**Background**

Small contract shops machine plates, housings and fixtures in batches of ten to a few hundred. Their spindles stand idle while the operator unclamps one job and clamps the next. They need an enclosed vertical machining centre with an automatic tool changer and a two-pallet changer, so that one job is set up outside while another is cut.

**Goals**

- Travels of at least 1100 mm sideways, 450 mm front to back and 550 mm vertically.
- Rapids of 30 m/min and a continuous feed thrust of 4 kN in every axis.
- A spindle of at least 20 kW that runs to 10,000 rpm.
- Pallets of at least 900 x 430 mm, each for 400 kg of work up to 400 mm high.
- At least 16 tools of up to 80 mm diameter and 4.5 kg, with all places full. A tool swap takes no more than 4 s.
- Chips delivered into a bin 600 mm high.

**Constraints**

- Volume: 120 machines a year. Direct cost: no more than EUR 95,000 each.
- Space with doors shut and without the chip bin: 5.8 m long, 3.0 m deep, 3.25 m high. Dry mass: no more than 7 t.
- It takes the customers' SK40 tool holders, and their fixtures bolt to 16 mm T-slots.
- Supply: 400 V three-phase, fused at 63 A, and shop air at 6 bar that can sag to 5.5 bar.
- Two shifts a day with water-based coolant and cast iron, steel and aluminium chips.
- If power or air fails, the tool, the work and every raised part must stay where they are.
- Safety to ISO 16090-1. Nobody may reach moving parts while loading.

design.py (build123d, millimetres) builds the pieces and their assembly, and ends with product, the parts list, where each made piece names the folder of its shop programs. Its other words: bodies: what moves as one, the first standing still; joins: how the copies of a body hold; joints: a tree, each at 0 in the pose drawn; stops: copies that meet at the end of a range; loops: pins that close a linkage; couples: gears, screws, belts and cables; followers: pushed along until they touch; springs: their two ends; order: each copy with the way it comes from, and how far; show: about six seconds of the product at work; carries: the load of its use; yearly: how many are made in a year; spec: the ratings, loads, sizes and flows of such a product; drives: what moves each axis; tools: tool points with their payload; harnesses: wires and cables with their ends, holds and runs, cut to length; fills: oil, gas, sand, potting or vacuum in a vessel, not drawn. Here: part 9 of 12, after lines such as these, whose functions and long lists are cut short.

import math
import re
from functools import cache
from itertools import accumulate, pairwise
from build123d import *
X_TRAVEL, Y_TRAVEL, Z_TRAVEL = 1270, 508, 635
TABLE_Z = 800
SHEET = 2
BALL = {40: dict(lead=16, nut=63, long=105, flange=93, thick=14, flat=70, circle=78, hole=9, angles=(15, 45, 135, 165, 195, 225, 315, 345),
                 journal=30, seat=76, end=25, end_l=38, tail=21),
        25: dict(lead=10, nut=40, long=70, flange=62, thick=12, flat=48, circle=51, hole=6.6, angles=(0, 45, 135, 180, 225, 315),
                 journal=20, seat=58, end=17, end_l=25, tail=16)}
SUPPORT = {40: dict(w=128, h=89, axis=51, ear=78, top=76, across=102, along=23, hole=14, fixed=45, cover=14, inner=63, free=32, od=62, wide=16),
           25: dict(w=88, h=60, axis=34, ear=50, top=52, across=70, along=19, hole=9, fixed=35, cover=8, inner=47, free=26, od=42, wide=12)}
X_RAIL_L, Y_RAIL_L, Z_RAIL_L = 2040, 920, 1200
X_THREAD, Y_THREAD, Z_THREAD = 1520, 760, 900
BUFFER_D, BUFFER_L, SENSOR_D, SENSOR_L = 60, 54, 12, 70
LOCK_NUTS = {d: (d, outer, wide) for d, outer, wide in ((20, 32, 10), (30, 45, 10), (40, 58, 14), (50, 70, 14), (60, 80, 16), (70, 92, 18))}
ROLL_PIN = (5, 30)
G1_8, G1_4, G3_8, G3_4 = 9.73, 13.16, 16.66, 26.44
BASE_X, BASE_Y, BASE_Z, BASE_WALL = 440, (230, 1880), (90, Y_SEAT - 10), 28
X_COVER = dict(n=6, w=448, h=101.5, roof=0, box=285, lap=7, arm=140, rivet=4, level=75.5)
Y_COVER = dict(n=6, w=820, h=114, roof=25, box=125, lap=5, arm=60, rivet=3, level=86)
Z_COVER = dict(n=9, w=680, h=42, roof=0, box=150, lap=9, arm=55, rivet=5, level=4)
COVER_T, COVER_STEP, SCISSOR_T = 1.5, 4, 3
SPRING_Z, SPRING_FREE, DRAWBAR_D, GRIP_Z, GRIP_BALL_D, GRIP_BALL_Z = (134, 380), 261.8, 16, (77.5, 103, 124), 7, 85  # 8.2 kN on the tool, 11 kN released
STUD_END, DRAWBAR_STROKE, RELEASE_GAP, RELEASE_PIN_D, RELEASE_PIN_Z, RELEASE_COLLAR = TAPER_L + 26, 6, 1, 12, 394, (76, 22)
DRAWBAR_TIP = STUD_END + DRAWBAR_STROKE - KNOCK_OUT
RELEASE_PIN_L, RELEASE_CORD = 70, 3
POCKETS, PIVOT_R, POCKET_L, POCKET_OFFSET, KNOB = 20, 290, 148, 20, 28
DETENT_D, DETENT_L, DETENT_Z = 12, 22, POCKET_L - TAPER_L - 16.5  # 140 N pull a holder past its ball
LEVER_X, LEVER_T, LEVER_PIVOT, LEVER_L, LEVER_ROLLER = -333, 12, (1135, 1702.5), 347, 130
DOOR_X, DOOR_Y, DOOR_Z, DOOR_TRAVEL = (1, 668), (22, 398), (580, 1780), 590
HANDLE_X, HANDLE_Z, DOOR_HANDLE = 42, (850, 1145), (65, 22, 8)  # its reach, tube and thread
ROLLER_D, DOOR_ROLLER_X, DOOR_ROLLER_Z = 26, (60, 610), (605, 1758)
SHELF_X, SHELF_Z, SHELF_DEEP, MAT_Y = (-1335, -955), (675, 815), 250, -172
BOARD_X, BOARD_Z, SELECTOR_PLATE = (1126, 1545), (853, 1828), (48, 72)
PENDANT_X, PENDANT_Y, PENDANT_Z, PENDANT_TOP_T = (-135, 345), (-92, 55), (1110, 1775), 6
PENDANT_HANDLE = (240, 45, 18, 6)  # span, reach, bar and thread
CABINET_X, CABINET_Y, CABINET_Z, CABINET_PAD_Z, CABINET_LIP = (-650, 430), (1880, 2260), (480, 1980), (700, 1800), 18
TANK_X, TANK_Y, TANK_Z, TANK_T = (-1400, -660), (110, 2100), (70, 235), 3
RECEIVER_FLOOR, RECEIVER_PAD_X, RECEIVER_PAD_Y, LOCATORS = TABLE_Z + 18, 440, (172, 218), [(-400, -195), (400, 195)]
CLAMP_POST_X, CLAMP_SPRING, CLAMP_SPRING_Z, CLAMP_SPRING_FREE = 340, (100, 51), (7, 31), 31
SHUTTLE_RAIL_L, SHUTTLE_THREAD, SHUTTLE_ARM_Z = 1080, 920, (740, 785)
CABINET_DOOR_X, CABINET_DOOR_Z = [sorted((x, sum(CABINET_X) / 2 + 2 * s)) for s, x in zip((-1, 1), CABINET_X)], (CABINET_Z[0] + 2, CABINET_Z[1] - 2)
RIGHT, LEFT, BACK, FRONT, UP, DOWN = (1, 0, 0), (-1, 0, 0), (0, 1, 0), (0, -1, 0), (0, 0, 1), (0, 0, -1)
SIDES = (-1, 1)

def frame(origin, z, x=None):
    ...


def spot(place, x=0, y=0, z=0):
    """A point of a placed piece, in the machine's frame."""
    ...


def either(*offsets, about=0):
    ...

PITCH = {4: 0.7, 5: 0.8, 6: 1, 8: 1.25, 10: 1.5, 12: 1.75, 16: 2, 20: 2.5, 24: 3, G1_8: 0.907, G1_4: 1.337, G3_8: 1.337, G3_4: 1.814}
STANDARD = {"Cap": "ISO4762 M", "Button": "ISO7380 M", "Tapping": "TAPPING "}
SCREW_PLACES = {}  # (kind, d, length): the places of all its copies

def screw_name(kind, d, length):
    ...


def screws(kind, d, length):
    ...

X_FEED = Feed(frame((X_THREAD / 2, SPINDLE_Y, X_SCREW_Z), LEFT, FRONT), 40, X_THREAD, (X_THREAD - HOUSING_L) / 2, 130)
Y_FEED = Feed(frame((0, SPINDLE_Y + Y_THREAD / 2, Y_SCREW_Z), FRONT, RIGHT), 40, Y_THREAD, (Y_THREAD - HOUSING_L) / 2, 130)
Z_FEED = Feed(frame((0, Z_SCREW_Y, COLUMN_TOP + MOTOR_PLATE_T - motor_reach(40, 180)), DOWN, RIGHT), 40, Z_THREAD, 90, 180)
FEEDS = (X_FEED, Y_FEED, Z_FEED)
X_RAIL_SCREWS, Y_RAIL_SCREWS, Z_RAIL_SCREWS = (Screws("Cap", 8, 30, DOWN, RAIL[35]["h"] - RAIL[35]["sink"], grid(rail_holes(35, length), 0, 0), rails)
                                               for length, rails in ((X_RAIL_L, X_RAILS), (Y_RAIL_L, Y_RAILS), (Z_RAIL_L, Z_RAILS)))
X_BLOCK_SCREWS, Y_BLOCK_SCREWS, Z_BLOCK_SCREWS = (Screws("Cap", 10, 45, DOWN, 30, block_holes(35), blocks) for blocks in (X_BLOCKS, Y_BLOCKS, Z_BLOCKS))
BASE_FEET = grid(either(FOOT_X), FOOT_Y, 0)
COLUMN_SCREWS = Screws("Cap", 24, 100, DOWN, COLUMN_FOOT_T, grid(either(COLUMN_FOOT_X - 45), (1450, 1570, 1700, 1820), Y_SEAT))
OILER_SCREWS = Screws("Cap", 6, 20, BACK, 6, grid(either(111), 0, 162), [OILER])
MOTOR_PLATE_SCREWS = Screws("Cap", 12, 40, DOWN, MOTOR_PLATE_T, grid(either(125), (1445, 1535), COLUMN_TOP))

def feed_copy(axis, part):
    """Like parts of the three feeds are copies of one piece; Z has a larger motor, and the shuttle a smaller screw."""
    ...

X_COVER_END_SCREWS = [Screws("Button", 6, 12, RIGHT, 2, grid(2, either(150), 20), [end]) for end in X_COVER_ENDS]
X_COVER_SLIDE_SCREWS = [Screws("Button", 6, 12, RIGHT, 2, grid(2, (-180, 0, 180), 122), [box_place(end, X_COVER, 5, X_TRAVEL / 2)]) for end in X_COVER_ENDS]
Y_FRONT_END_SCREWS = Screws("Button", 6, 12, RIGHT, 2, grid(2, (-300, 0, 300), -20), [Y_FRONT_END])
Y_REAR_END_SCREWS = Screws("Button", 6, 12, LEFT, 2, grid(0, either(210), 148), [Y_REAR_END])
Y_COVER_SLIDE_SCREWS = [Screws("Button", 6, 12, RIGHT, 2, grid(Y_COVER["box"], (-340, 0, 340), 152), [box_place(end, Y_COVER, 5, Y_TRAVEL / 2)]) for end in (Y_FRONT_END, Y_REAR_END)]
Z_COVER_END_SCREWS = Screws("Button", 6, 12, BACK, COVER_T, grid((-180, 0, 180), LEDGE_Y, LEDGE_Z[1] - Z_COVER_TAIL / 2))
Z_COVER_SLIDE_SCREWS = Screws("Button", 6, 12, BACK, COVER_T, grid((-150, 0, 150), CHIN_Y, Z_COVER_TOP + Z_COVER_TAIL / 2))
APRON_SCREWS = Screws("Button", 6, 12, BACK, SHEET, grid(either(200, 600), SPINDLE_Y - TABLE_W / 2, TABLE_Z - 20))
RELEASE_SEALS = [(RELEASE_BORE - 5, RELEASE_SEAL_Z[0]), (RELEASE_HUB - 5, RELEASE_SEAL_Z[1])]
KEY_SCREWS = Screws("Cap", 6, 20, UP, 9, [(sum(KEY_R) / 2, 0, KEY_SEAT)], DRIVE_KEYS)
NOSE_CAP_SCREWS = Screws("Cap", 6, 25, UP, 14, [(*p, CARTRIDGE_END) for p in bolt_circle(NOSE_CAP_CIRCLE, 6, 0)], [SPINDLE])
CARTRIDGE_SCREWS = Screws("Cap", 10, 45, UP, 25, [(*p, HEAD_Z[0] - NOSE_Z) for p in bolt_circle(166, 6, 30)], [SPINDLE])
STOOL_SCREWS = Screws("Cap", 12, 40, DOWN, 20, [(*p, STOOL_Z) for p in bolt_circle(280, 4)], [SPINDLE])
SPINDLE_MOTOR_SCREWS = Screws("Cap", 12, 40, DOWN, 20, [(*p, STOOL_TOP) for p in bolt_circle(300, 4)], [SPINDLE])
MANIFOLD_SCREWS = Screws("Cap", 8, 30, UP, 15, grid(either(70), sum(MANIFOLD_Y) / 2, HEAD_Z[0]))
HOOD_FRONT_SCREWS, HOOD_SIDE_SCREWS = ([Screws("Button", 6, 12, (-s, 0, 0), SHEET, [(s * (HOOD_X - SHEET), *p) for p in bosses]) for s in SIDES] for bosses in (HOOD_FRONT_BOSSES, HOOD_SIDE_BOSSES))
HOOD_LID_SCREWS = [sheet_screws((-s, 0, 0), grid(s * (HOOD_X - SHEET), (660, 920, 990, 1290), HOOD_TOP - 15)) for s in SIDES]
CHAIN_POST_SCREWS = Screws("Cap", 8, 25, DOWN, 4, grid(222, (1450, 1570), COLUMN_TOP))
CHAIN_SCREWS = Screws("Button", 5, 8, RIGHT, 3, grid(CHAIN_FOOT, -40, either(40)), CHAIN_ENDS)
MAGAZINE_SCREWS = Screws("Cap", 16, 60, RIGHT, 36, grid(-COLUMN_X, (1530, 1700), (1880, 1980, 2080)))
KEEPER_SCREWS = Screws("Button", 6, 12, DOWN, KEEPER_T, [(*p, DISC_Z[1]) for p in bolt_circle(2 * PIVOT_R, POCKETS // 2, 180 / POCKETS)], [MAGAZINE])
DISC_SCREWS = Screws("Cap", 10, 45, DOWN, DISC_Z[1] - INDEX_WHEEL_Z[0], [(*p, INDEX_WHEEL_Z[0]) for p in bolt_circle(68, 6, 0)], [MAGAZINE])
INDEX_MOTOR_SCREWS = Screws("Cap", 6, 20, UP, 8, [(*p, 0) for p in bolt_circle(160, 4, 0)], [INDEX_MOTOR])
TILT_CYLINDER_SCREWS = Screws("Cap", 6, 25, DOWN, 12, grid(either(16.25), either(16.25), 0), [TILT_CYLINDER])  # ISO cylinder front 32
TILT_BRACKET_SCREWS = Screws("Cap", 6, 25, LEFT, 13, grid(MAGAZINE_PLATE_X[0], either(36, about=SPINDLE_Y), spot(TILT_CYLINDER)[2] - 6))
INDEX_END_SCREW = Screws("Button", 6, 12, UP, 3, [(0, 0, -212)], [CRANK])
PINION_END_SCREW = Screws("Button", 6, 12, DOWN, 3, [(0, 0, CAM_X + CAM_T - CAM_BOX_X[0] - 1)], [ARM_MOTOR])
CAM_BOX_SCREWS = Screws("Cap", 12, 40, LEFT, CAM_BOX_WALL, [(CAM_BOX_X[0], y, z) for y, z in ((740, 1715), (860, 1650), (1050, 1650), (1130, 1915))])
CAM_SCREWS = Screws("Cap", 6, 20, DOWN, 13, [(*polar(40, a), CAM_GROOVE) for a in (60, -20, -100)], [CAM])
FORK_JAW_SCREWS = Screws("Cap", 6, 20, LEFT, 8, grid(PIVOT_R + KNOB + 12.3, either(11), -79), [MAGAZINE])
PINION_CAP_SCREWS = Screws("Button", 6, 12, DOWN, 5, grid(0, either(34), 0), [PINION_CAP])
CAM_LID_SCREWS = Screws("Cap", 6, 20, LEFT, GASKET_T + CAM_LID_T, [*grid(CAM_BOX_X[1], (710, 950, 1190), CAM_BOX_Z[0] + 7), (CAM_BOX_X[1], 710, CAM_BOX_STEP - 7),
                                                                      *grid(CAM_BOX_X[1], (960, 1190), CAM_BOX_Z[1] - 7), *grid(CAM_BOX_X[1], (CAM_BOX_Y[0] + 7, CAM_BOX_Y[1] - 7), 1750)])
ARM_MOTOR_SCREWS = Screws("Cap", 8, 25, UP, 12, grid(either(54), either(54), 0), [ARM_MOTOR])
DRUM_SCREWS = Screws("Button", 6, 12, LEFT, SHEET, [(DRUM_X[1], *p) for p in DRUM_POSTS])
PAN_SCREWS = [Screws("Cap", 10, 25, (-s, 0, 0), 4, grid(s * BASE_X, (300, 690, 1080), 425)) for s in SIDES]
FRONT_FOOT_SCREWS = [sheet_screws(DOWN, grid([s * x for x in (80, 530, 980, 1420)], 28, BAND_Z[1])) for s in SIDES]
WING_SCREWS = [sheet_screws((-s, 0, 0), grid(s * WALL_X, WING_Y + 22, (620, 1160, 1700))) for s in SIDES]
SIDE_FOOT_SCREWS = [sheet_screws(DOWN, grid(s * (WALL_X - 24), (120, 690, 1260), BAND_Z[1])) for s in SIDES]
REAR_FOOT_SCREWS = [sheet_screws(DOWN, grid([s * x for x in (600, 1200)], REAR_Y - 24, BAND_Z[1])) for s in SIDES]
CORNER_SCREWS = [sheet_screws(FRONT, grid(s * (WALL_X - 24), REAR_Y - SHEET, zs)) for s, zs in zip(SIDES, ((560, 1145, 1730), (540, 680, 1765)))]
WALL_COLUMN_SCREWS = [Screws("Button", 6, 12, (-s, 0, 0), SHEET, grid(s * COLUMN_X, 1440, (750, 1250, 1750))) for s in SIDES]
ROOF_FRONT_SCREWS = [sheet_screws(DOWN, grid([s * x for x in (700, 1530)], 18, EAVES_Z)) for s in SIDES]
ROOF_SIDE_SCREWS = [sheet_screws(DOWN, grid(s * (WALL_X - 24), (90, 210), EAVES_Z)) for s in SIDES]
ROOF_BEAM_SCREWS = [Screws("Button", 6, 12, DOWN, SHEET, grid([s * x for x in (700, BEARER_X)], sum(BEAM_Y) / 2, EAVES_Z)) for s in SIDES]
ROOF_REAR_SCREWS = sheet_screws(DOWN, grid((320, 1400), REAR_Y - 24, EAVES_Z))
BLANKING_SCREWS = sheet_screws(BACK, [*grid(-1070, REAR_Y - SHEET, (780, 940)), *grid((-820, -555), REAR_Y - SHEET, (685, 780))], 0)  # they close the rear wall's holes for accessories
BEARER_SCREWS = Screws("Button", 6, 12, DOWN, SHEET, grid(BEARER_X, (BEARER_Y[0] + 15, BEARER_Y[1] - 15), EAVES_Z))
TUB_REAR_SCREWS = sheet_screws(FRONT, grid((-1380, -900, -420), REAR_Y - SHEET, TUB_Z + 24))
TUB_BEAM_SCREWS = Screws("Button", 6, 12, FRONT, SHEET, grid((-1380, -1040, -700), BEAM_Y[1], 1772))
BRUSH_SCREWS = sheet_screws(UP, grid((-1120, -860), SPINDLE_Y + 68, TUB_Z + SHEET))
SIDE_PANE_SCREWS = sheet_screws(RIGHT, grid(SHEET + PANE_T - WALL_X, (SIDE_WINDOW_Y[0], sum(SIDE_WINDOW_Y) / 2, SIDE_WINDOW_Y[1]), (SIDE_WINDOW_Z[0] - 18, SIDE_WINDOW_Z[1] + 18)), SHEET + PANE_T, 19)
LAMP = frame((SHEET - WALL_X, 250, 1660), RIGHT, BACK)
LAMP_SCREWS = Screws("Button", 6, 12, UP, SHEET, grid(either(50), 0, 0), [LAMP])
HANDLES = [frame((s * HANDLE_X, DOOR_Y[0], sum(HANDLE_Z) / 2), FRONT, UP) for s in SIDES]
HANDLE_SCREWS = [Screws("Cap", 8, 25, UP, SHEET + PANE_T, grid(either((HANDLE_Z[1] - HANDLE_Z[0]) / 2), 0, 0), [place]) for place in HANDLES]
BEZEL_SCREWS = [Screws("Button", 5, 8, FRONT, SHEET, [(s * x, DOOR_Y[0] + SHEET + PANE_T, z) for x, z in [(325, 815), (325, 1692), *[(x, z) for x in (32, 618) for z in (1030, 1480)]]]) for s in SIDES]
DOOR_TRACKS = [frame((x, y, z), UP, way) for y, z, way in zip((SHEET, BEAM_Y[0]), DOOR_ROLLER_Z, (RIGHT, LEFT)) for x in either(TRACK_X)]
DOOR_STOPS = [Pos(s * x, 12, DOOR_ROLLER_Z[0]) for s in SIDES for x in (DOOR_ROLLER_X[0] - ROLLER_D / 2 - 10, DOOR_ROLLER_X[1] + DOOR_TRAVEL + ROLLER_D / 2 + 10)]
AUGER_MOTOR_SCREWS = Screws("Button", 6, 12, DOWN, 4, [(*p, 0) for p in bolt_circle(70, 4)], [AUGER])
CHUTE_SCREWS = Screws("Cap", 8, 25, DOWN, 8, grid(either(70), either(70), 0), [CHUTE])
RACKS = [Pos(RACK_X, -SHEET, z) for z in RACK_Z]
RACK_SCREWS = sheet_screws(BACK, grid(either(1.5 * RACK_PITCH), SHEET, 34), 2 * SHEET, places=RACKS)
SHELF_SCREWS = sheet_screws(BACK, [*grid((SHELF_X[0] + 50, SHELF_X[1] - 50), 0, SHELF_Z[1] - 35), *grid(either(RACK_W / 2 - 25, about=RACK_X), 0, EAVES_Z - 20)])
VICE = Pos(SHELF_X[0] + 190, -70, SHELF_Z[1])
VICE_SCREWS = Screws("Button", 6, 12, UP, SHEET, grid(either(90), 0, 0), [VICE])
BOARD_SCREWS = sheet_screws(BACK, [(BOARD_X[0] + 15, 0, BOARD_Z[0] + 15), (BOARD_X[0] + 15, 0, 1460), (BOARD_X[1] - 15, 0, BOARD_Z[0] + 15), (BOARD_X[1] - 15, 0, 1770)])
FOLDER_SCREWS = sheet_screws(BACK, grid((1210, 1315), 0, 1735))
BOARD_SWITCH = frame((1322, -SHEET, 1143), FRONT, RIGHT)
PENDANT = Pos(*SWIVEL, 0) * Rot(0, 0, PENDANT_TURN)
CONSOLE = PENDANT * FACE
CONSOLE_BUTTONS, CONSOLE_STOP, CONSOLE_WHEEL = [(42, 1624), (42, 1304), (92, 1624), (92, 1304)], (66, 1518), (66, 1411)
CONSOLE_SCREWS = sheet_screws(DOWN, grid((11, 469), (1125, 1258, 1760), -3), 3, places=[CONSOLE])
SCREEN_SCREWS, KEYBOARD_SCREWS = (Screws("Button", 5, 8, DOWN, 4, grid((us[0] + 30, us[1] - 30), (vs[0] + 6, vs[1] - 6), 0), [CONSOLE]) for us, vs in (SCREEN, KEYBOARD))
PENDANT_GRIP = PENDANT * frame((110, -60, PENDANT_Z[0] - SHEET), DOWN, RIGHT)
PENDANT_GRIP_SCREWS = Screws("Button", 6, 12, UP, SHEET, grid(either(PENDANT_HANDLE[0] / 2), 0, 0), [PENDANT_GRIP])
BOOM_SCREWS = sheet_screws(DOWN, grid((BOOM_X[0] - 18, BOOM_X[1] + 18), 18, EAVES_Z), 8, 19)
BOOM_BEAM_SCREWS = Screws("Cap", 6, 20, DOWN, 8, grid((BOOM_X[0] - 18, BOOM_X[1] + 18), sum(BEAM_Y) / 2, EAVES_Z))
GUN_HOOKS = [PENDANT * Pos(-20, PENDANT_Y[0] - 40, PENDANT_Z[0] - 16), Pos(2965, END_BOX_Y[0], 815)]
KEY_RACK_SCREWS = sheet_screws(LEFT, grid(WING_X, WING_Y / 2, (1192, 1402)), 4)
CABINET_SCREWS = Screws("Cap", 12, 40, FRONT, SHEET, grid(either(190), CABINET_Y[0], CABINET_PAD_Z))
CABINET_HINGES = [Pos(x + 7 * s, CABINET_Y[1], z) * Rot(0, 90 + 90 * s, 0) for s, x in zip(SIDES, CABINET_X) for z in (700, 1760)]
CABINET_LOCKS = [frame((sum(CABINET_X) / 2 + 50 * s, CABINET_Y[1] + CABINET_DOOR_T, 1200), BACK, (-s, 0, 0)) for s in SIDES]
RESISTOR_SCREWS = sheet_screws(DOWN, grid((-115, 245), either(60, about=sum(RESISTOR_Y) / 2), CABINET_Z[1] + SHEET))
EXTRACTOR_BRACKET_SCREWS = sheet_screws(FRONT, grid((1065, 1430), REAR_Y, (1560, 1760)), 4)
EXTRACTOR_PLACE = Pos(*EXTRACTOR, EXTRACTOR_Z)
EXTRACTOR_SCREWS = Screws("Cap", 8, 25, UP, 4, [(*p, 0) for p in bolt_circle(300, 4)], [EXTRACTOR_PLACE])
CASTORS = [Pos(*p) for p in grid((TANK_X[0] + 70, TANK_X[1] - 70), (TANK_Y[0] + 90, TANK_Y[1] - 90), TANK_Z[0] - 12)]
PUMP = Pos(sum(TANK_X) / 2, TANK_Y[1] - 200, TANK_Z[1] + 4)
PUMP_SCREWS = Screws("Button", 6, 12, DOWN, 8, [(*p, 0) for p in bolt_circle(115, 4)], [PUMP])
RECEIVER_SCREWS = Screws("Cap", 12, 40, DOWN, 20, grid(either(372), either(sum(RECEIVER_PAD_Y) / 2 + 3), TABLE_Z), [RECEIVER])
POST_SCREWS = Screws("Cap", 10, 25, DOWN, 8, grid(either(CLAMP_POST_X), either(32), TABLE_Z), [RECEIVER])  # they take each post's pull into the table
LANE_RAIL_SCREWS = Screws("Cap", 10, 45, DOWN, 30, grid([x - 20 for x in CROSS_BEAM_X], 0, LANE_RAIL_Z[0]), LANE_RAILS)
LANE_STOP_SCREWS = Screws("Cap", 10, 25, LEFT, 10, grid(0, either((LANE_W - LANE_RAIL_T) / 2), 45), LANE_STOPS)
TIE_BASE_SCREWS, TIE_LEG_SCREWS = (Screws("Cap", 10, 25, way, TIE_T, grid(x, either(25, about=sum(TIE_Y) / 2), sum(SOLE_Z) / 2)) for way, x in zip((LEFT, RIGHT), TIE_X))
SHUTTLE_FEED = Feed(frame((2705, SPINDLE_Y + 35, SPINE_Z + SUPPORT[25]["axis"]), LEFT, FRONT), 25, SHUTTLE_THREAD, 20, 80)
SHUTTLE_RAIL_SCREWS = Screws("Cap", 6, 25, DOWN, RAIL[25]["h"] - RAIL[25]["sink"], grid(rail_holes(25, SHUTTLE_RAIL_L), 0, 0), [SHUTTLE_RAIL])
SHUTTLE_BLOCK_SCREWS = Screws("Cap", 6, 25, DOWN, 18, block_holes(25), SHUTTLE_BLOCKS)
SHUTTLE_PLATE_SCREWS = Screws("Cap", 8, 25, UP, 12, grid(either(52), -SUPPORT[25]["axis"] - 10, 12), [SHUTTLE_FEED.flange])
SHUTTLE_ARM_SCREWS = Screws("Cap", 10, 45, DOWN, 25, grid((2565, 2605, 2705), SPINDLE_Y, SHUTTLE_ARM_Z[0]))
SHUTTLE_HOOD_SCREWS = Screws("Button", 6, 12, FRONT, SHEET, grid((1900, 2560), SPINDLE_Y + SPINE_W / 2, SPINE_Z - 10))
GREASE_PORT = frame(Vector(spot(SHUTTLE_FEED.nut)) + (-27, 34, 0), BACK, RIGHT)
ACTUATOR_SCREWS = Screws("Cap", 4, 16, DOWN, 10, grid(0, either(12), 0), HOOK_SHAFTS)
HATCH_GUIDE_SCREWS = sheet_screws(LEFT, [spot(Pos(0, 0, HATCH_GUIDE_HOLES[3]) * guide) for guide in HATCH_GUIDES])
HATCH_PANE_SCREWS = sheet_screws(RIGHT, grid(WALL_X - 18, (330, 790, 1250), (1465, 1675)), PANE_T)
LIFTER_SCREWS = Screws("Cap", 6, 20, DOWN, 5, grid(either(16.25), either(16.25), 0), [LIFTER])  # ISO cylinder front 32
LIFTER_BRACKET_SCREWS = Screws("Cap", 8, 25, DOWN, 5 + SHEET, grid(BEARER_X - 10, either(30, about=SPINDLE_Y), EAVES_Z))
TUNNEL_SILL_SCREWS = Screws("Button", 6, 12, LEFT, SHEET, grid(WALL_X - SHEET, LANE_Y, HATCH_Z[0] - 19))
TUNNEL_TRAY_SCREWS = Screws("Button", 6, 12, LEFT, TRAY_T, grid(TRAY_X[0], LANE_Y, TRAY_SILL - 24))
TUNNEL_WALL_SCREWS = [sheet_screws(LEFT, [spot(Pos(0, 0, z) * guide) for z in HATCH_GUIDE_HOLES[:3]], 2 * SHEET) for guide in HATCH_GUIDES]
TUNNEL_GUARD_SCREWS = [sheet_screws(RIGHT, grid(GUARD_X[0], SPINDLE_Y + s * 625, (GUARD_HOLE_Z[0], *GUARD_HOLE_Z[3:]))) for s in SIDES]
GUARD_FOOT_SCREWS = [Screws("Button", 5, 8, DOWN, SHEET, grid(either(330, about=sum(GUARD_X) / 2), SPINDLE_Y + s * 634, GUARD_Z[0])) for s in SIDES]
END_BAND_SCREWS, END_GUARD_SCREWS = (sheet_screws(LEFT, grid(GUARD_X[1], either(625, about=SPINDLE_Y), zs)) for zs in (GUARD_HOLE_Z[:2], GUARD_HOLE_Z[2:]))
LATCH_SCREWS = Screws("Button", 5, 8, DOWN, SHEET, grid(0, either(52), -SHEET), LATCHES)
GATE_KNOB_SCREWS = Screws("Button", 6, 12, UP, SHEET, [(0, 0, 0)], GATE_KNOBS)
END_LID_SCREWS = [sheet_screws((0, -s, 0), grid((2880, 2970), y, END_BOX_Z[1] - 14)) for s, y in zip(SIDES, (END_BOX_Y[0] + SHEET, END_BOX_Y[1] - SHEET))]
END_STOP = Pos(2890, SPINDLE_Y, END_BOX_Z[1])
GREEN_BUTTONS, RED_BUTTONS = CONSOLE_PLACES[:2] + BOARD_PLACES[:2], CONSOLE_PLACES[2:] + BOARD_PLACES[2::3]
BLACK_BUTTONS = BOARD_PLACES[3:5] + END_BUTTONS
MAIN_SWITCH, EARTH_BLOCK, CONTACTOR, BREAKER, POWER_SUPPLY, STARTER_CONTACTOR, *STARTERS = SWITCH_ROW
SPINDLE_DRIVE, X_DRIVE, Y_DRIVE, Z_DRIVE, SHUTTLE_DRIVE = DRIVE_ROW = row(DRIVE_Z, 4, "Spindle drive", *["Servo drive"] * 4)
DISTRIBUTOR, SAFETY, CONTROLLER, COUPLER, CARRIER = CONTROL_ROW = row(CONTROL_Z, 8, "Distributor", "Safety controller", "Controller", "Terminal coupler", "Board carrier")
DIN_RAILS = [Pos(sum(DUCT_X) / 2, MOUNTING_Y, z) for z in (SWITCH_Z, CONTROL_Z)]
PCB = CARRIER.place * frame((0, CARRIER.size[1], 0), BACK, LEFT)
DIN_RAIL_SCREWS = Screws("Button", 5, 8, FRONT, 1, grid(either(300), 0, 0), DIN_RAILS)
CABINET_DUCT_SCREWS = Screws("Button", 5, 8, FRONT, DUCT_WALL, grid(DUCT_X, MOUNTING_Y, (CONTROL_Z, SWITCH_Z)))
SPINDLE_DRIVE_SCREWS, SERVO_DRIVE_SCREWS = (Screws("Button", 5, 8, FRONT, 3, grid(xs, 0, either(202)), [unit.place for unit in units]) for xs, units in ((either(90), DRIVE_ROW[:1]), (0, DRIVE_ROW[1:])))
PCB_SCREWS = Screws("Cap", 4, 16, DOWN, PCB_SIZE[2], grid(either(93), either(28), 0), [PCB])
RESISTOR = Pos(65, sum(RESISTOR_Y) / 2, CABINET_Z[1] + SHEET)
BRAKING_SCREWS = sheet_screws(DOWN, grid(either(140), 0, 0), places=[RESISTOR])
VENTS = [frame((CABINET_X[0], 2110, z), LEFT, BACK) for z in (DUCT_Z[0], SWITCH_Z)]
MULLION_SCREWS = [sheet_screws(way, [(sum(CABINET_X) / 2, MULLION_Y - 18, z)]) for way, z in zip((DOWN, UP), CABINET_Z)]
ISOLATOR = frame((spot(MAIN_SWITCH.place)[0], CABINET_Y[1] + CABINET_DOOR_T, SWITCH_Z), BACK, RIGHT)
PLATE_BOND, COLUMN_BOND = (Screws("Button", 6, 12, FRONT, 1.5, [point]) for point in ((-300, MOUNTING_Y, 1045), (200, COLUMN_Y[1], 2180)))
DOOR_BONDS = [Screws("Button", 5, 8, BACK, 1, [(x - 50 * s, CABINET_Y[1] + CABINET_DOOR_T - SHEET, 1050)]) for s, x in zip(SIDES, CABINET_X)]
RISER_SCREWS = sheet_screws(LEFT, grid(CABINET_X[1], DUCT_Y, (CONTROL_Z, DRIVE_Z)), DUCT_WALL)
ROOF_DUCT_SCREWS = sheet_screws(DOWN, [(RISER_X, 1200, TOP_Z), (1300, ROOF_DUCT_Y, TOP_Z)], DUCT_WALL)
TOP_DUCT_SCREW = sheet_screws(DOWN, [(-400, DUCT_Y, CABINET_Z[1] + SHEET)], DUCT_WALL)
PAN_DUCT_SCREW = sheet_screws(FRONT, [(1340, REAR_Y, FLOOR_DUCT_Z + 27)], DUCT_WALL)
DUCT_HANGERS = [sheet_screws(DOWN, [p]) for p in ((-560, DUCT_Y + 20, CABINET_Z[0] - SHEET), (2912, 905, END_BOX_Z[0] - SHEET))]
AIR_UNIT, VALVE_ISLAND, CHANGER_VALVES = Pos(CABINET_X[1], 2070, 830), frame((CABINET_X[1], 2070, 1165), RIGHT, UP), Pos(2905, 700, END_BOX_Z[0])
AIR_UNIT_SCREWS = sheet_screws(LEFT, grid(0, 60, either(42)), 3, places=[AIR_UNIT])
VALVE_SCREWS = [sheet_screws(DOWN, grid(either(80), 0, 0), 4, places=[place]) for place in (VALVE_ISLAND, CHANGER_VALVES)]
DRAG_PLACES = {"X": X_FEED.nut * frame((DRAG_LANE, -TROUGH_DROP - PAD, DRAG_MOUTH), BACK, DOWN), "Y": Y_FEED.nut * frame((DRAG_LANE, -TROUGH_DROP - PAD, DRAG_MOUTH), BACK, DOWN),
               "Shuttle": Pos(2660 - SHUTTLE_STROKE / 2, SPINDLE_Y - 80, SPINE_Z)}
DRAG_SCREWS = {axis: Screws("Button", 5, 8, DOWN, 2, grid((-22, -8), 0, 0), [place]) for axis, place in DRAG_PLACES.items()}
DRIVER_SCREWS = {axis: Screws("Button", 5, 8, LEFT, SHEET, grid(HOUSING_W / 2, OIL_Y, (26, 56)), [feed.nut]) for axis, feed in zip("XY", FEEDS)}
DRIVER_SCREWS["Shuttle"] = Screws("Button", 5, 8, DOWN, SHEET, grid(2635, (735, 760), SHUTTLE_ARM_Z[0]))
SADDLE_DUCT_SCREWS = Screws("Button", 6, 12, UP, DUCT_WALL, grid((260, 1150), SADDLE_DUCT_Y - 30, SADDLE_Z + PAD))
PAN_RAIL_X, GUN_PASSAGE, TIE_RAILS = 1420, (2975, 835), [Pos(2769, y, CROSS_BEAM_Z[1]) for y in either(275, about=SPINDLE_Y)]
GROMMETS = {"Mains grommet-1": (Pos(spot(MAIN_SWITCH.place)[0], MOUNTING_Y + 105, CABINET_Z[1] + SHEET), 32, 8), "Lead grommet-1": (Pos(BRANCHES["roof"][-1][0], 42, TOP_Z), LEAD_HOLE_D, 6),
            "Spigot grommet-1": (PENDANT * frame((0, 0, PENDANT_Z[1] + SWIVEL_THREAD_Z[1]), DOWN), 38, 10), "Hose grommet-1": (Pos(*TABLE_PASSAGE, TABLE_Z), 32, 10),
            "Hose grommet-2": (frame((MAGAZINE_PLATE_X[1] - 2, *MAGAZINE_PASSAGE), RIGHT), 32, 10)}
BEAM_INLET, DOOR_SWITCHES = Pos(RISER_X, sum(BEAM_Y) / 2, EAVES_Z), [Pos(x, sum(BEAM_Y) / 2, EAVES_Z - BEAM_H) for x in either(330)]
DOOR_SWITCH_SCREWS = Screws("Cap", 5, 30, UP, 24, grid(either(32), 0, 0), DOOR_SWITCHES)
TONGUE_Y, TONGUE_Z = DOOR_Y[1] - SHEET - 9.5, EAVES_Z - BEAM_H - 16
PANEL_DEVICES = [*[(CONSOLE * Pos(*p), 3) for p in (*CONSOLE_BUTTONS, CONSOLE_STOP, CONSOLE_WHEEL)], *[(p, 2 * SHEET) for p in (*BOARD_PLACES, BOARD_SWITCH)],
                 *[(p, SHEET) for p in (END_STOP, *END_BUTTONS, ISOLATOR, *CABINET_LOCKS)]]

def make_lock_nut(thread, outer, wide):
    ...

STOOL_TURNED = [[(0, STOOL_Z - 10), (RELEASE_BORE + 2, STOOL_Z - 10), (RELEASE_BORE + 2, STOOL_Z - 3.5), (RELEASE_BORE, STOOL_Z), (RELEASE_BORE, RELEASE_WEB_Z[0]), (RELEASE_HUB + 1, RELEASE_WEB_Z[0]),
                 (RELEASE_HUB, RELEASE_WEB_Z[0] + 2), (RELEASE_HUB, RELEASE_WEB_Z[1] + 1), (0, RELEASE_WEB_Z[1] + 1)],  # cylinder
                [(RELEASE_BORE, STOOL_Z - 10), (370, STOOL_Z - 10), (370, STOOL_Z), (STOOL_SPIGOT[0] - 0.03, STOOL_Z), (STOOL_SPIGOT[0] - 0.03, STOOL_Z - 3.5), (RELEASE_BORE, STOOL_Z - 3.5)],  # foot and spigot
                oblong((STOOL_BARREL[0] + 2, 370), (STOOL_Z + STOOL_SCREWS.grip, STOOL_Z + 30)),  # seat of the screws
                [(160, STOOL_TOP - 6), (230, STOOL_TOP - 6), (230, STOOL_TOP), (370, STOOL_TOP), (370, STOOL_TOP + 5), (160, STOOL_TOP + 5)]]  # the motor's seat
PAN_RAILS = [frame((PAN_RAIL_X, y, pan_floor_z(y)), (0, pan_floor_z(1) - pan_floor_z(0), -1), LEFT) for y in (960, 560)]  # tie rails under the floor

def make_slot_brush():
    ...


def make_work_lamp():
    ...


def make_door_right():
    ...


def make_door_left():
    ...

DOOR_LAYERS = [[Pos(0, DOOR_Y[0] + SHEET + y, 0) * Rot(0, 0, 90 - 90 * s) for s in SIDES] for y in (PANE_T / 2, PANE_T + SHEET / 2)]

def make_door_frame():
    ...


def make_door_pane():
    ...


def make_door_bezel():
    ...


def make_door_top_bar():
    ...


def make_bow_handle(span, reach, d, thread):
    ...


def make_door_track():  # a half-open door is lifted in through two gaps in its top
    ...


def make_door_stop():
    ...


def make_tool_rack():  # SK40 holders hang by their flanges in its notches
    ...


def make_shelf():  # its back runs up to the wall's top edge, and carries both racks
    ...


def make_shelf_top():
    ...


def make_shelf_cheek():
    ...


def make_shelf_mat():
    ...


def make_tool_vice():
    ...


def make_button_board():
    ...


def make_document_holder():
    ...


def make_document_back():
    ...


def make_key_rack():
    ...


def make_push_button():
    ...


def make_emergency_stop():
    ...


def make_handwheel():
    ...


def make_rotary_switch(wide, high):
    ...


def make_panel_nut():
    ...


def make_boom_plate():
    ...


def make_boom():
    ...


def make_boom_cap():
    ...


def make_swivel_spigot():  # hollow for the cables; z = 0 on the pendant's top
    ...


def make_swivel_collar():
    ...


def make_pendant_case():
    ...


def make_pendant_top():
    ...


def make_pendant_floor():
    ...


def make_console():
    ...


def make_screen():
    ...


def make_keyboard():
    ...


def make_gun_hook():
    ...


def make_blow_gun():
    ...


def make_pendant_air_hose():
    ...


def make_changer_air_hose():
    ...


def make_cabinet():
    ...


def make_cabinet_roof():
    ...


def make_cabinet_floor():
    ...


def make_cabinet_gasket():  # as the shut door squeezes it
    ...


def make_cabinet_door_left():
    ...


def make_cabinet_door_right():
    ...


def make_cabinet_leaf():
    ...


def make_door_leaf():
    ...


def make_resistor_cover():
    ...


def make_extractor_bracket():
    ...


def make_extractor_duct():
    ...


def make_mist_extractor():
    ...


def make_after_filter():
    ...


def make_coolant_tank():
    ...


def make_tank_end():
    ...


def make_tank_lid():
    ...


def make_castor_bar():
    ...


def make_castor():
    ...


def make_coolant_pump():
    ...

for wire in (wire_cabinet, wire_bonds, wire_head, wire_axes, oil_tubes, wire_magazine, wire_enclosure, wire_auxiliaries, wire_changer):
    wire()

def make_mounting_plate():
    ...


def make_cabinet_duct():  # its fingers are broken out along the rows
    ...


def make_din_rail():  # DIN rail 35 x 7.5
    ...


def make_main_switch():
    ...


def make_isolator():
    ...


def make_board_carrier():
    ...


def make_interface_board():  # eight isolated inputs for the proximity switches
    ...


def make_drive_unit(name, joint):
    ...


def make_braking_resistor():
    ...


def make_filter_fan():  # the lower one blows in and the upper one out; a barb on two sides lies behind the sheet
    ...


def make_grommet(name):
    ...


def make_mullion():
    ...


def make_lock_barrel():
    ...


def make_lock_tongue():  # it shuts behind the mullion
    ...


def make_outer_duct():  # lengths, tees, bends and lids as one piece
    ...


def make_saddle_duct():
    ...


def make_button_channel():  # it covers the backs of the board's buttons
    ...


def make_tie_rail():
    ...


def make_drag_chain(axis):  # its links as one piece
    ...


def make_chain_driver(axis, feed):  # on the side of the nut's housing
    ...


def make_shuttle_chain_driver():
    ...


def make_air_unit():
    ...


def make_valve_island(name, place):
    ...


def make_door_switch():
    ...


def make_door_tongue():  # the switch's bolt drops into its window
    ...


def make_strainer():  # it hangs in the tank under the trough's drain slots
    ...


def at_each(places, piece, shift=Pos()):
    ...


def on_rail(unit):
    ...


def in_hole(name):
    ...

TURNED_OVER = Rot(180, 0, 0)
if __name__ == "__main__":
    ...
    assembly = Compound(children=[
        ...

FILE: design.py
        make_slot_brush(),  # Slot brush-1
        LAMP * make_work_lamp(),  # Work lamp-1
        make_door_left(),  # Door left-1
        make_door_right(),  # Door right-1
        *at_each(DOOR_LAYERS[0], make_door_frame()),  # Door frame
        *at_each(DOOR_LAYERS[0], make_door_pane()),  # Door pane
        *at_each(DOOR_LAYERS[1], make_door_bezel()),  # Door bezel
        *[Pos(x, DOOR_Y[1] - SHEET, DOOR_ROLLER_Z[1]) * make_door_top_bar() for x in either(sum(DOOR_ROLLER_X) / 2)],  # Door top bar
        *[frame((0, TONGUE_Y, TONGUE_Z), UP, way) * make_door_tongue() for way in (LEFT, RIGHT)],  # Door tongue
        *at_each(DOOR_SWITCHES, make_door_switch()),  # Door switch
        *at_each(HANDLES, make_bow_handle(HANDLE_Z[1] - HANDLE_Z[0], *DOOR_HANDLE)),  # Door handle
        *at_each(DOOR_TRACKS, make_door_track()),  # Door track
        *at_each(DOOR_STOPS, make_door_stop()),  # Door stop
        *at_each(RACKS, make_tool_rack()),  # Tool rack
        make_shelf(),  # Shelf-1
        make_shelf_top(),  # Shelf top-1
        *[Pos(x + s * SHEET / 2, 0, 0) * make_shelf_cheek() for s, x in zip(SIDES, SHELF_X)],  # Shelf cheek
        *[Pos(sum(SHELF_X) / 2, MAT_Y, z) * make_shelf_mat() for z in (SHELF_Z[0] + SHEET, SHELF_Z[1])],  # Shelf mat
        VICE * make_tool_vice(),  # Tool vice-1
        make_button_board(),  # Button board-1
        make_button_channel(),  # Button channel-1
        make_document_holder(),  # Document holder-1
        make_document_back(),  # Document back-1
        make_key_rack(),  # Key rack-1
        *at_each(GREEN_BUTTONS, make_push_button()),  # Green button
        *at_each(RED_BUTTONS, make_push_button()),  # Red button
        *at_each(BLACK_BUTTONS, make_push_button()),  # Black button
        *at_each((CONSOLE * Pos(*CONSOLE_STOP), END_STOP), make_emergency_stop()),  # Emergency stop
        CONSOLE * Pos(*CONSOLE_WHEEL) * make_handwheel(),  # Handwheel-1
        BOARD_SWITCH * make_rotary_switch(*SELECTOR_PLATE),  # Selector switch-1
        *[place * Pos(0, 0, -grip) * TURNED_OVER * make_panel_nut() for place, grip in PANEL_DEVICES],  # Panel nut
        make_boom_plate(),  # Boom plate-1
        make_boom(),  # Boom-1
        make_boom_cap(),  # Boom cap-1
        PENDANT * Pos(0, 0, PENDANT_Z[1]) * make_swivel_spigot(),  # Swivel spigot-1
        PENDANT * Pos(0, 0, PENDANT_Z[1]) * make_swivel_collar(),  # Swivel collar-1
        PENDANT * Pos(0, 0, PENDANT_Z[1] - PENDANT_TOP_T) * TURNED_OVER * make_lock_nut(*LOCK_NUTS[50]),  # Swivel nut-1
        PENDANT * make_pendant_case(),  # Pendant case-1
        PENDANT * make_pendant_top(),  # Pendant top-1
        PENDANT * make_pendant_floor(),  # Pendant floor-1
        PENDANT_GRIP * make_bow_handle(*PENDANT_HANDLE),  # Pendant handle-1
        CONSOLE * make_console(),  # Console-1
        CONSOLE * make_screen(),  # Screen-1
        CONSOLE * make_keyboard(),  # Keyboard-1
        *at_each(GUN_HOOKS, make_gun_hook()),  # Gun hook
        *at_each(GUN_HOOKS, make_blow_gun()),  # Blow gun
        GUN_HOOKS[0] * make_pendant_air_hose(),  # Pendant air hose-1
        GUN_HOOKS[1] * make_changer_air_hose(),  # Changer air hose-1
        make_extractor_bracket(),  # Extractor bracket-1
        make_extractor_duct(),  # Extractor duct-1
        EXTRACTOR_PLACE * make_mist_extractor(),  # Mist extractor-1
        EXTRACTOR_PLACE * make_after_filter(),  # After filter-1
        make_coolant_tank(),  # Coolant tank-1
        *[Pos(sum(TANK_X) / 2, y + s * TANK_T / 2, 0) * make_tank_end() for s, y in zip(SIDES, TANK_Y)],  # Tank end
        PUMP * make_tank_lid(),  # Tank lid-1
        make_strainer(),  # Strainer-1
        *[Pos(sum(TANK_X) / 2, *spot(place)[1:]) * make_castor_bar() for place in CASTORS[:2]],  # Castor bar
        *at_each(CASTORS, make_castor()),  # Castor
        PUMP * make_coolant_pump(),  # Coolant pump-1

        make_cabinet(),  # Cabinet-1
        make_cabinet_roof(),  # Cabinet roof-1
        make_cabinet_floor(),  # Cabinet floor-1
        make_cabinet_door_left(),  # Cabinet door left-1
        make_cabinet_door_right(),  # Cabinet door right-1
        make_mullion(),  # Mullion-1

        *[Pos(sum(xs) / 2, CABINET_Y[1], sum(CABINET_Z) / 2) * make_cabinet_gasket() for xs in CABINET_DOOR_X],  # Cabinet gasket
        *at_each(CABINET_HINGES, make_cabinet_leaf()),  # Cabinet leaf
        *at_each(CABINET_HINGES, make_door_leaf()),  # Door leaf
        *at_each(CABINET_LOCKS, make_lock_barrel()),  # Cabinet lock
        *at_each(CABINET_LOCKS, make_lock_tongue()),  # Lock tongue
        ISOLATOR * make_isolator(),  # Isolator-1
        *at_each(VENTS, make_filter_fan()),  # Filter fan
        make_mounting_plate(),  # Mounting plate-1
        make_cabinet_duct(),  # Cabinet duct-1
        *at_each(DIN_RAILS, make_din_rail()),  # Mounting rail
        MAIN_SWITCH.place * make_main_switch(),  # Main switch-1
        on_rail(EARTH_BLOCK),  # Earth block-1
        *[on_rail(unit) for unit in (CONTACTOR, STARTER_CONTACTOR)],  # Contactor
        on_rail(BREAKER),  # Circuit breaker-1
        on_rail(POWER_SUPPLY),  # Power supply-1
        *[on_rail(starter) for starter in STARTERS],  # Motor starter
        SPINDLE_DRIVE.place * make_drive_unit("Spindle drive", SPINDLE_DRIVE_SCREWS),  # Spindle drive-1
        *[unit.place * make_drive_unit("Servo drive", SERVO_DRIVE_SCREWS) for unit in DRIVE_ROW[1:]],  # Servo drive
        on_rail(DISTRIBUTOR),  # Distributor-1
        on_rail(SAFETY),  # Safety controller-1
        on_rail(CONTROLLER),  # Controller-1
        on_rail(COUPLER),  # Terminal coupler-1
        CARRIER.place * make_board_carrier(),  # Board carrier-1
        PCB * make_interface_board(),  # Interface board-1
        RESISTOR * make_braking_resistor(),  # Braking resistor-1
        make_resistor_cover(),  # Resistor cover-1
        make_outer_duct(),  # Outer duct-1
        make_saddle_duct(),  # Saddle duct-1
        *at_each(TIE_RAILS + PAN_RAILS, make_tie_rail()),  # Tie rail
        in_hole("Mains grommet-1"),  # Mains grommet-1
        in_hole("Lead grommet-1"),  # Lead grommet-1
        in_hole("Spigot grommet-1"),  # Spigot grommet-1
        *[GROMMETS[f"Hose grommet-{k}"][0] * make_grommet("Hose grommet-1") for k in (1, 2)],  # Hose grommet
        DRAG_PLACES["X"] * make_drag_chain("X"),  # X drag chain-1
        DRAG_PLACES["Y"] * make_drag_chain("Y"),  # Y drag chain-1
        DRAG_PLACES["Shuttle"] * make_drag_chain("Shuttle"),  # Shuttle drag chain-1
        X_FEED.nut * make_chain_driver("X", X_FEED),  # X chain driver-1
        Y_FEED.nut * make_chain_driver("Y", Y_FEED),  # Y chain driver-1
        make_shuttle_chain_driver(),  # Shuttle chain driver-1
        AIR_UNIT * make_air_unit(),  # Air unit-1
        VALVE_ISLAND * make_valve_island("Valve island", VALVE_ISLAND),  # Valve island-1
        CHANGER_VALVES * make_valve_island("Changer valves", CHANGER_VALVES),  # Changer valves-1

        *screws("Button", 5, 8),  # Button screw M5x8
        *screws("Button", 6, 12),  # Button screw M6x12
        *screws("Cap", 4, 16),  # Cap screw M4x16
        *screws("Cap", 5, 30),  # Cap screw M5x30
        *screws("Cap", 6, 20),  # Cap screw M6x20
        *screws("Cap", 6, 25),  # Cap screw M6x25
        *screws("Cap", 8, 25),  # Cap screw M8x25
        *screws("Cap", 8, 30),  # Cap screw M8x30
        *screws("Cap", 8, 65),  # Cap screw M8x65
        *screws("Cap", 10, 25),  # Cap screw M10x25
        *screws("Cap", 10, 45),  # Cap screw M10x45
        *screws("Cap", 12, 40),  # Cap screw M12x40
        *screws("Cap", 12, 100),  # Cap screw M12x100
        *screws("Cap", 16, 60),  # Cap screw M16x60
        *screws("Cap", 24, 100),  # Cap screw M24x100
        *screws("Tapping", 4.8, 13),  # Tapping screw 4.8x13
        *screws("Tapping", 4.8, 19),  # Tapping screw 4.8x19
    ])


# ---------------------------------------------------------------- list of pieces

PALE, BLUE_GREY, SKIRT_GREY, DARK_GREY, BLACK = "#dfe2e1 paint", "#aab4ba paint", "#94999c paint", "#4b4e4f paint", "#1d1e20 paint"
GROUND, BLACKENED, ZINC = "ground steel", "blackened steel", "zinc steel"
IRON, DC01, S235, C45, ALLOY, CASE, BEARING_STEEL = "cast iron GJL-300", "steel DC01", "mild steel S235", "steel C45", "alloy steel 42CrMo4", "case-hardening steel 16MnCr5", "bearing steel 100Cr6"
ALUMINIUM, STAINLESS, NYLON = "aluminium 6061-T6", "stainless steel 304", "PA6-GF30"
PIECES = {screw_name(*key): {"bought": f"{STANDARD[key[0]]}{key[1]}x{key[2]}"} for key in SCREW_PLACES}


def made(material, finish, *names, **more):
    PIECES.update({name: {"folder": name.lower().replace(" ", "_"), "material": material, "finish": finish, **more} for name in names})


def bought(sold_as, material, finish, grams, **more):
    """One unit as it is sold; `grams` names its pieces, and `more` belongs to the first of them."""
    for k, (name, mass) in enumerate(grams.items()):
        PIECES[name] = {"bought": sold_as, "material": material, "finish": finish, "grams": round(mass, 1), **({} if k else more)}


def thread(d, pitch, span, male=False, place=Pos()):
    return [{"male": male, "d": d, "pitch": pitch, "from": spot(place, z=span[0]), "to": spot(place, z=span[1])}]


def tapped(joint):
    return [t for hole in joint.own for t in thread(joint.d, PITCH[joint.d], (0, joint.deep), place=hole)]


# Frame and feed axes
made(IRON, DARK_GREY, "Base", threads=[t for p in BASE_FEET for t in thread(24, 3, (BASE_Z[0], BASE_Z[0] + 50), place=Pos(*p))])
made(IRON, DARK_GREY, "Saddle", "Motor bracket")
made(IRON, BLUE_GREY, "Column", "Head")
made(IRON, GROUND, "Table", "Nut housing")
made(S235, BLUE_GREY, "Z motor plate", "Chain post")
made(DC01, DARK_GREY, "Table apron")
bought("machine foot M24 x 156 on a cast pad 110, 40 kN", C45, ZINC, {"Levelling foot": 1900}, threads=thread(24, 3, (40, 180), True))
PIECES["Foot nut"] = {"bought": "ISO4032 M24"}
MOTORS = {130: ("3 kW, 14.3 N m, 2000 rpm", 9920, 750, 60, 562), 180: ("4.4 kW, 28 N m, 1500 rpm, brake", 19550, 1940, 150, 957), 80: ("750 W, 2.4 N m, 3000 rpm", 2600, 250, 15, 190)}
for axis, size, rail, length, flange in (("X", 40, X_RAIL_L, X_THREAD, 130), ("Y", 40, Y_RAIL_L, Y_THREAD, 130), ("Z", 40, Z_RAIL_L, Z_THREAD, 180), ("Shuttle", 25, SHUTTLE_RAIL_L, SHUTTLE_THREAD, 80)):
    ball, support, (rating, case_g, rotor_g, torque, coupling_g), share = BALL[size], SUPPORT[size], MOTORS[flange], (size / 40) ** 2
    journal, fine, block_size = ball["journal"], {40: 1.5, 25: 1}[size], f"block {support['w']} x {support['h']}, axis {support['axis']} high"
    guide, named = "35, flanged, 49.5 kN" if size == 40 else "25, square, 26.5 kN", lambda part: feed_copy(axis, part)[:-2]
    bought(f"profile rail and carriage {guide}, cut to length", BEARING_STEEL, GROUND, {named("block"): 1560 * share, f"{axis} rail": 6.3 * rail * share}, threads=tapped(X_BLOCK_SCREWS if size == 40 else SHUTTLE_BLOCK_SCREWS))
    bought(f"heavy ball screw and nut {size} x {ball['lead']}, ground, cut to length", BEARING_STEEL, GROUND, {f"{axis} screw": 8.6 * (length + 114) * share, named("nut"): 1632 * share},
           threads=thread(journal, fine, (-support["inner"], -ball["seat"]), True))
    bought(f"fixed screw support BK{journal}, {block_size}", C45, BLACKENED, {named("fixed support"): 2871 * share, named("thrust bearing"): 346 * share})
    bought(f"free screw support BF{journal}, {block_size}", C45, BLACKENED, {named("free support"): 1823 * share, named("tail bearing"): 203 * share})
    bought(f"slotted lock nut M{journal} x {fine}, ground", ALLOY, BLACKENED, {named("lock nut"): 80 * share}, threads=thread(journal, fine, (0, 10)))
    bought(f"bellows coupling with clamp hubs, {torque} N m", ALUMINIUM, "aluminium", {named("coupling"): coupling_g})
    bought(f"AC servo motor {flange} flange, {rating}, absolute encoder", C45, BLACK, {named("motor case"): case_g, named("motor shaft"): rotor_g})
for axis, cover, travel, ends in (("X", X_COVER, X_TRAVEL, ["X"]), ("Y", Y_COVER, Y_TRAVEL, ["Y front", "Y rear"]), ("Z", Z_COVER, Z_TRAVEL, ["Z"])):
    box_g = (cover["w"] + 2 * cover["h"]) * cover["box"] * COVER_T * 0.0077
    bought(f"telescopic way cover {cover['w']} x {cover['h']:.0f} with scissor linkage, {cover['n']} boxes, travel {travel}", "stainless steel 430", "steel",
           {**{f"{name} cover {letter}": box_g for letter in "abcdefghi"[:cover["n"]] for name in (ends if letter == "a" else [axis])}, **{f"{axis} {bar} scissor bar": arms * cover["arm"] * cover["lap"] / 32 for bar, arms in (("first", 1), ("lower", 2), ("upper", 2), ("last", 1))}})
bought("hollow polyurethane spring 60 x 40 x 54, 90 Shore A", "rubber PU", "#c9772b rubber", {"Screw buffer": 100})
bought("central oiler with timer and level switch, 3 l, 20 bar, three outlets, 24 V 25 W", ALUMINIUM, "#d9d5c5 plastic", {"Oiler": 3200})
bought("oil metering block, one inlet and five outlets of 0.1 cm3, for tube 4", ALUMINIUM, "aluminium", {"Oil meter": 130})
for name in ("Home sensor", "Release sensor"):
    bought("proximity switch M12 x 1 x 70, 4 mm, PNP 24 V, with lock nut and lead", "brass C360", "nickel", {name: 45}, threads=thread(SENSOR_D, 1, (-SENSOR_L, -1), True))
for name, port, size, tube in (("Air fitting", G1_8, "1/8", 6), ("Release fitting", G1_4, "1/4", 8)):
    bought(f"straight air union G{size} for tube {tube}, 10 bar", "brass C360", "nickel", {name: 2.2 * tube}, threads=thread(port, PITCH[port], (-6, 0), True))

# Head and spindle
made(ALLOY, GROUND, "Spindle shaft", "Inner spacer", "Outer spacer", "Spring seat", "Drive key", "Release collar")
made(C45, GROUND, "Spindle cartridge", "Nose cap")
made(ALLOY, BLACKENED, "Drawbar", threads=thread(12, PITCH[12], (DRAWBAR_TIP, GRIP_Z[2] - 4), True))
made(ALLOY, GROUND, "Gripper", threads=thread(12, PITCH[12], GRIP_Z[1:]))
made(ALUMINIUM, "aluminium", "Release piston")
made(IRON, BLUE_GREY, "Motor stool")
made(STAINLESS, "steel", "Coolant manifold", "Coolant ring")
bought("spindle bearing 7014, hybrid, P4, greased", BEARING_STEEL, GROUND, {"Front bearing inner": 250, "Front bearing outer": 330})
bought("spindle bearing 6012, hybrid, P4, greased", BEARING_STEEL, GROUND, {"Rear bearing inner": 170, "Rear bearing outer": 230})
bought("slotted lock nut M70 x 2, ground", ALLOY, BLACKENED, {"Front lock nut": 380}, threads=thread(70, 2, (0, 18)))
bought("slotted lock nut M60 x 2, ground", ALLOY, BLACKENED, {"Rear lock nut": 270}, threads=thread(60, 2, (0, 16)))
bought(f"disc spring stack, 44 triples 31.5 x 16.3 x 1.75, free length {SPRING_FREE}", "spring steel", BLACKENED, {"Drawbar spring": 1030})
bought("wave spring 176 x 158, free length 80, 12 N/mm", "spring steel", BLACKENED, {"Return spring": 400})
PIECES["Gripper ball"], PIECES["Release pin"] = {"bought": f"BALL {GRIP_BALL_D}"}, {"bought": f"ISO2338 {RELEASE_PIN_D}x{RELEASE_PIN_L}"}
PIECES["Piston seal"], PIECES["Hub seal"] = ({"bought": f"ORING {d}x{RELEASE_CORD}"} for d, _ in RELEASE_SEALS)
bought("SK40 holder with pull stud and face mill 63", CASE, GROUND, {"Tool holder": 1700})
bought("bellows coupling with clamp hubs, 300 N m, balanced", ALUMINIUM, "aluminium", {"Spindle coupling": 2100})
bought("in-line spindle motor 22.4 kW, 90 N m, 12000 rpm, 400 V, with encoder and fan", C45, BLACK, {"Spindle motor case": 105000, "Spindle motor shaft": 5200})
bought("coolant nozzle with tap, M10 x 1", "brass C360", "brass", {"Coolant nozzle": 70}, threads=thread(10, 1, (-7, -12), True))
made(DC01, BLUE_GREY, "Head cover front", "Head cover left", "Head cover right", "Head cover lid")
bought("energy chain 35 x 125 inside, 12 links of 63 with end brackets", NYLON, "black plastic", {"Chain link": 110, "Chain head end": 90, "Chain fixed end": 90})

# Tool changer
made(IRON, BLUE_GREY, "Magazine frame", "Cam box")
made(ALLOY, GROUND, "Cam axle", "Cam", "Lift insert", "Swing insert", "Drive pinion", "Swing rack", "Swing pinion", "Arm shaft", "Lift collar", "Arm plunger", "Lock pin", "Index wheel", "Index crank")
made(C45, BLACKENED, "Magazine shaft", "Tilt fork", "Fork jaw", "Double arm")
made(C45, BLACKENED, "Lift lever", threads=thread(12, PITCH[12], (0, LEVER_T), place=Pos(LEVER_L, 0, 0)))
made(C45, BLACKENED, "Lever post", threads=thread(12, PITCH[12], (-LEVER_T, -3), True))
made(ALUMINIUM, "aluminium", "Magazine disc", "Tilt bracket", "Pinion cap", "Cam box lid")
made(NYLON, "black plastic", "Tool pocket")
made(S235, BLACKENED, "Pocket keeper")
made("card", "#3f6b4a card", "Lid gasket")
made("spring steel", "steel", "Plunger spring", "Lock spring")
bought("BEARING 6208", BEARING_STEEL, GROUND, {"Hub bearing inner": 140, "Hub bearing outer": 230})
bought("slotted lock nut M40 x 1.5", ALLOY, BLACKENED, {"Hub lock nut": 140}, threads=thread(40, 1.5, (0, 14)))
bought("key 6 x 6 x 50, DIN 6885 A", C45, "steel", {"Magazine key": 14})
bought("shaft end washer 28 x 6.4 x 2", C45, ZINC, {"End washer": 9})
bought("sprung ball detent M12, 22 long, ball 8, 59 to 110 N", C45, BLACKENED, {"Pocket detent": 15}, threads=thread(DETENT_D, PITCH[DETENT_D], (-DETENT_L, -1), True))
PIECES["Dowel pin"], PIECES["Plunger pin"] = {"bought": "ISO2338 8x40"}, {"bought": "ISO2338 4x20"}
bought(f"roll pin {ROLL_PIN[0]} x {ROLL_PIN[1]}", "spring steel", BLACKENED, {"Roll pin": 2.8})
bought("worm gear motor 040, 20:1, 250 W, 70 rpm, 26 N m, 400 V, brake", ALUMINIUM, BLUE_GREY, {"Index motor case": 7500, "Index motor sleeve": 280})
bought("compact air cylinder 32 x 56, front as ISO 15552, with sprung rod lock of 600 N, freed through a shuttle valve by either port's air, and two reed switches", ALUMINIUM, "aluminium", {"Tilt cylinder": 700, "Tilt rod": 155}, threads=tapped(TILT_CYLINDER_SCREWS))
PIECES["Tilt rod"]["threads"] = thread(10, 1.25, (26 + 2 * KNOB, 48 + 2 * KNOB), True)
bought("gear motor 550 W, 110 rpm, 45 N m, 400 V, brake, multi-turn absolute encoder on CAN", C45, BLUE_GREY, {"Arm motor shaft": 800, "Arm motor case": 13000}, threads=tapped(PINION_END_SCREW))
bought("bronze bush 25 x 32 x 30", "bronze CuSn12", "bronze", {"Cam bush": 80})
bought("bronze bush 40 x 50 x 30", "bronze CuSn12", "bronze", {"Arm bush": 185})
bought("lip seal 40 x 52 x 7, NBR", "rubber NBR", "black rubber", {"Arm seal": 5})
bought("fitted shoulder bolt 16 x 12, M12", ALLOY, BLACKENED, {"Lever screw": 70}, threads=thread(12, 1.75, (-18, 0), True))
bought("stud track roller KR16, M6", BEARING_STEEL, GROUND, {"Cam roller": 19}, threads=thread(6, 1, (-12, 0), True))
bought("slit cone clamp 40 x 65, 920 N m", C45, "steel", {"Arm locking ring": 330})
made(DC01, BLUE_GREY, "Drum band", "Drum side")

# Pallet changer
made(IRON, GROUND, "Pallet")
made(IRON, GROUND, "Receiver", threads=[t for x in either(CLAMP_POST_X) for t in thread(20, 1.5, (TABLE_Z, RECEIVER_FLOOR), place=Pos(x, 0, 0))])
made(ALLOY, BLACKENED, "Clamp post", threads=thread(20, 1.5, (-17, -3), True))
made(ALLOY, GROUND, "Round pin", "Diamond pin")
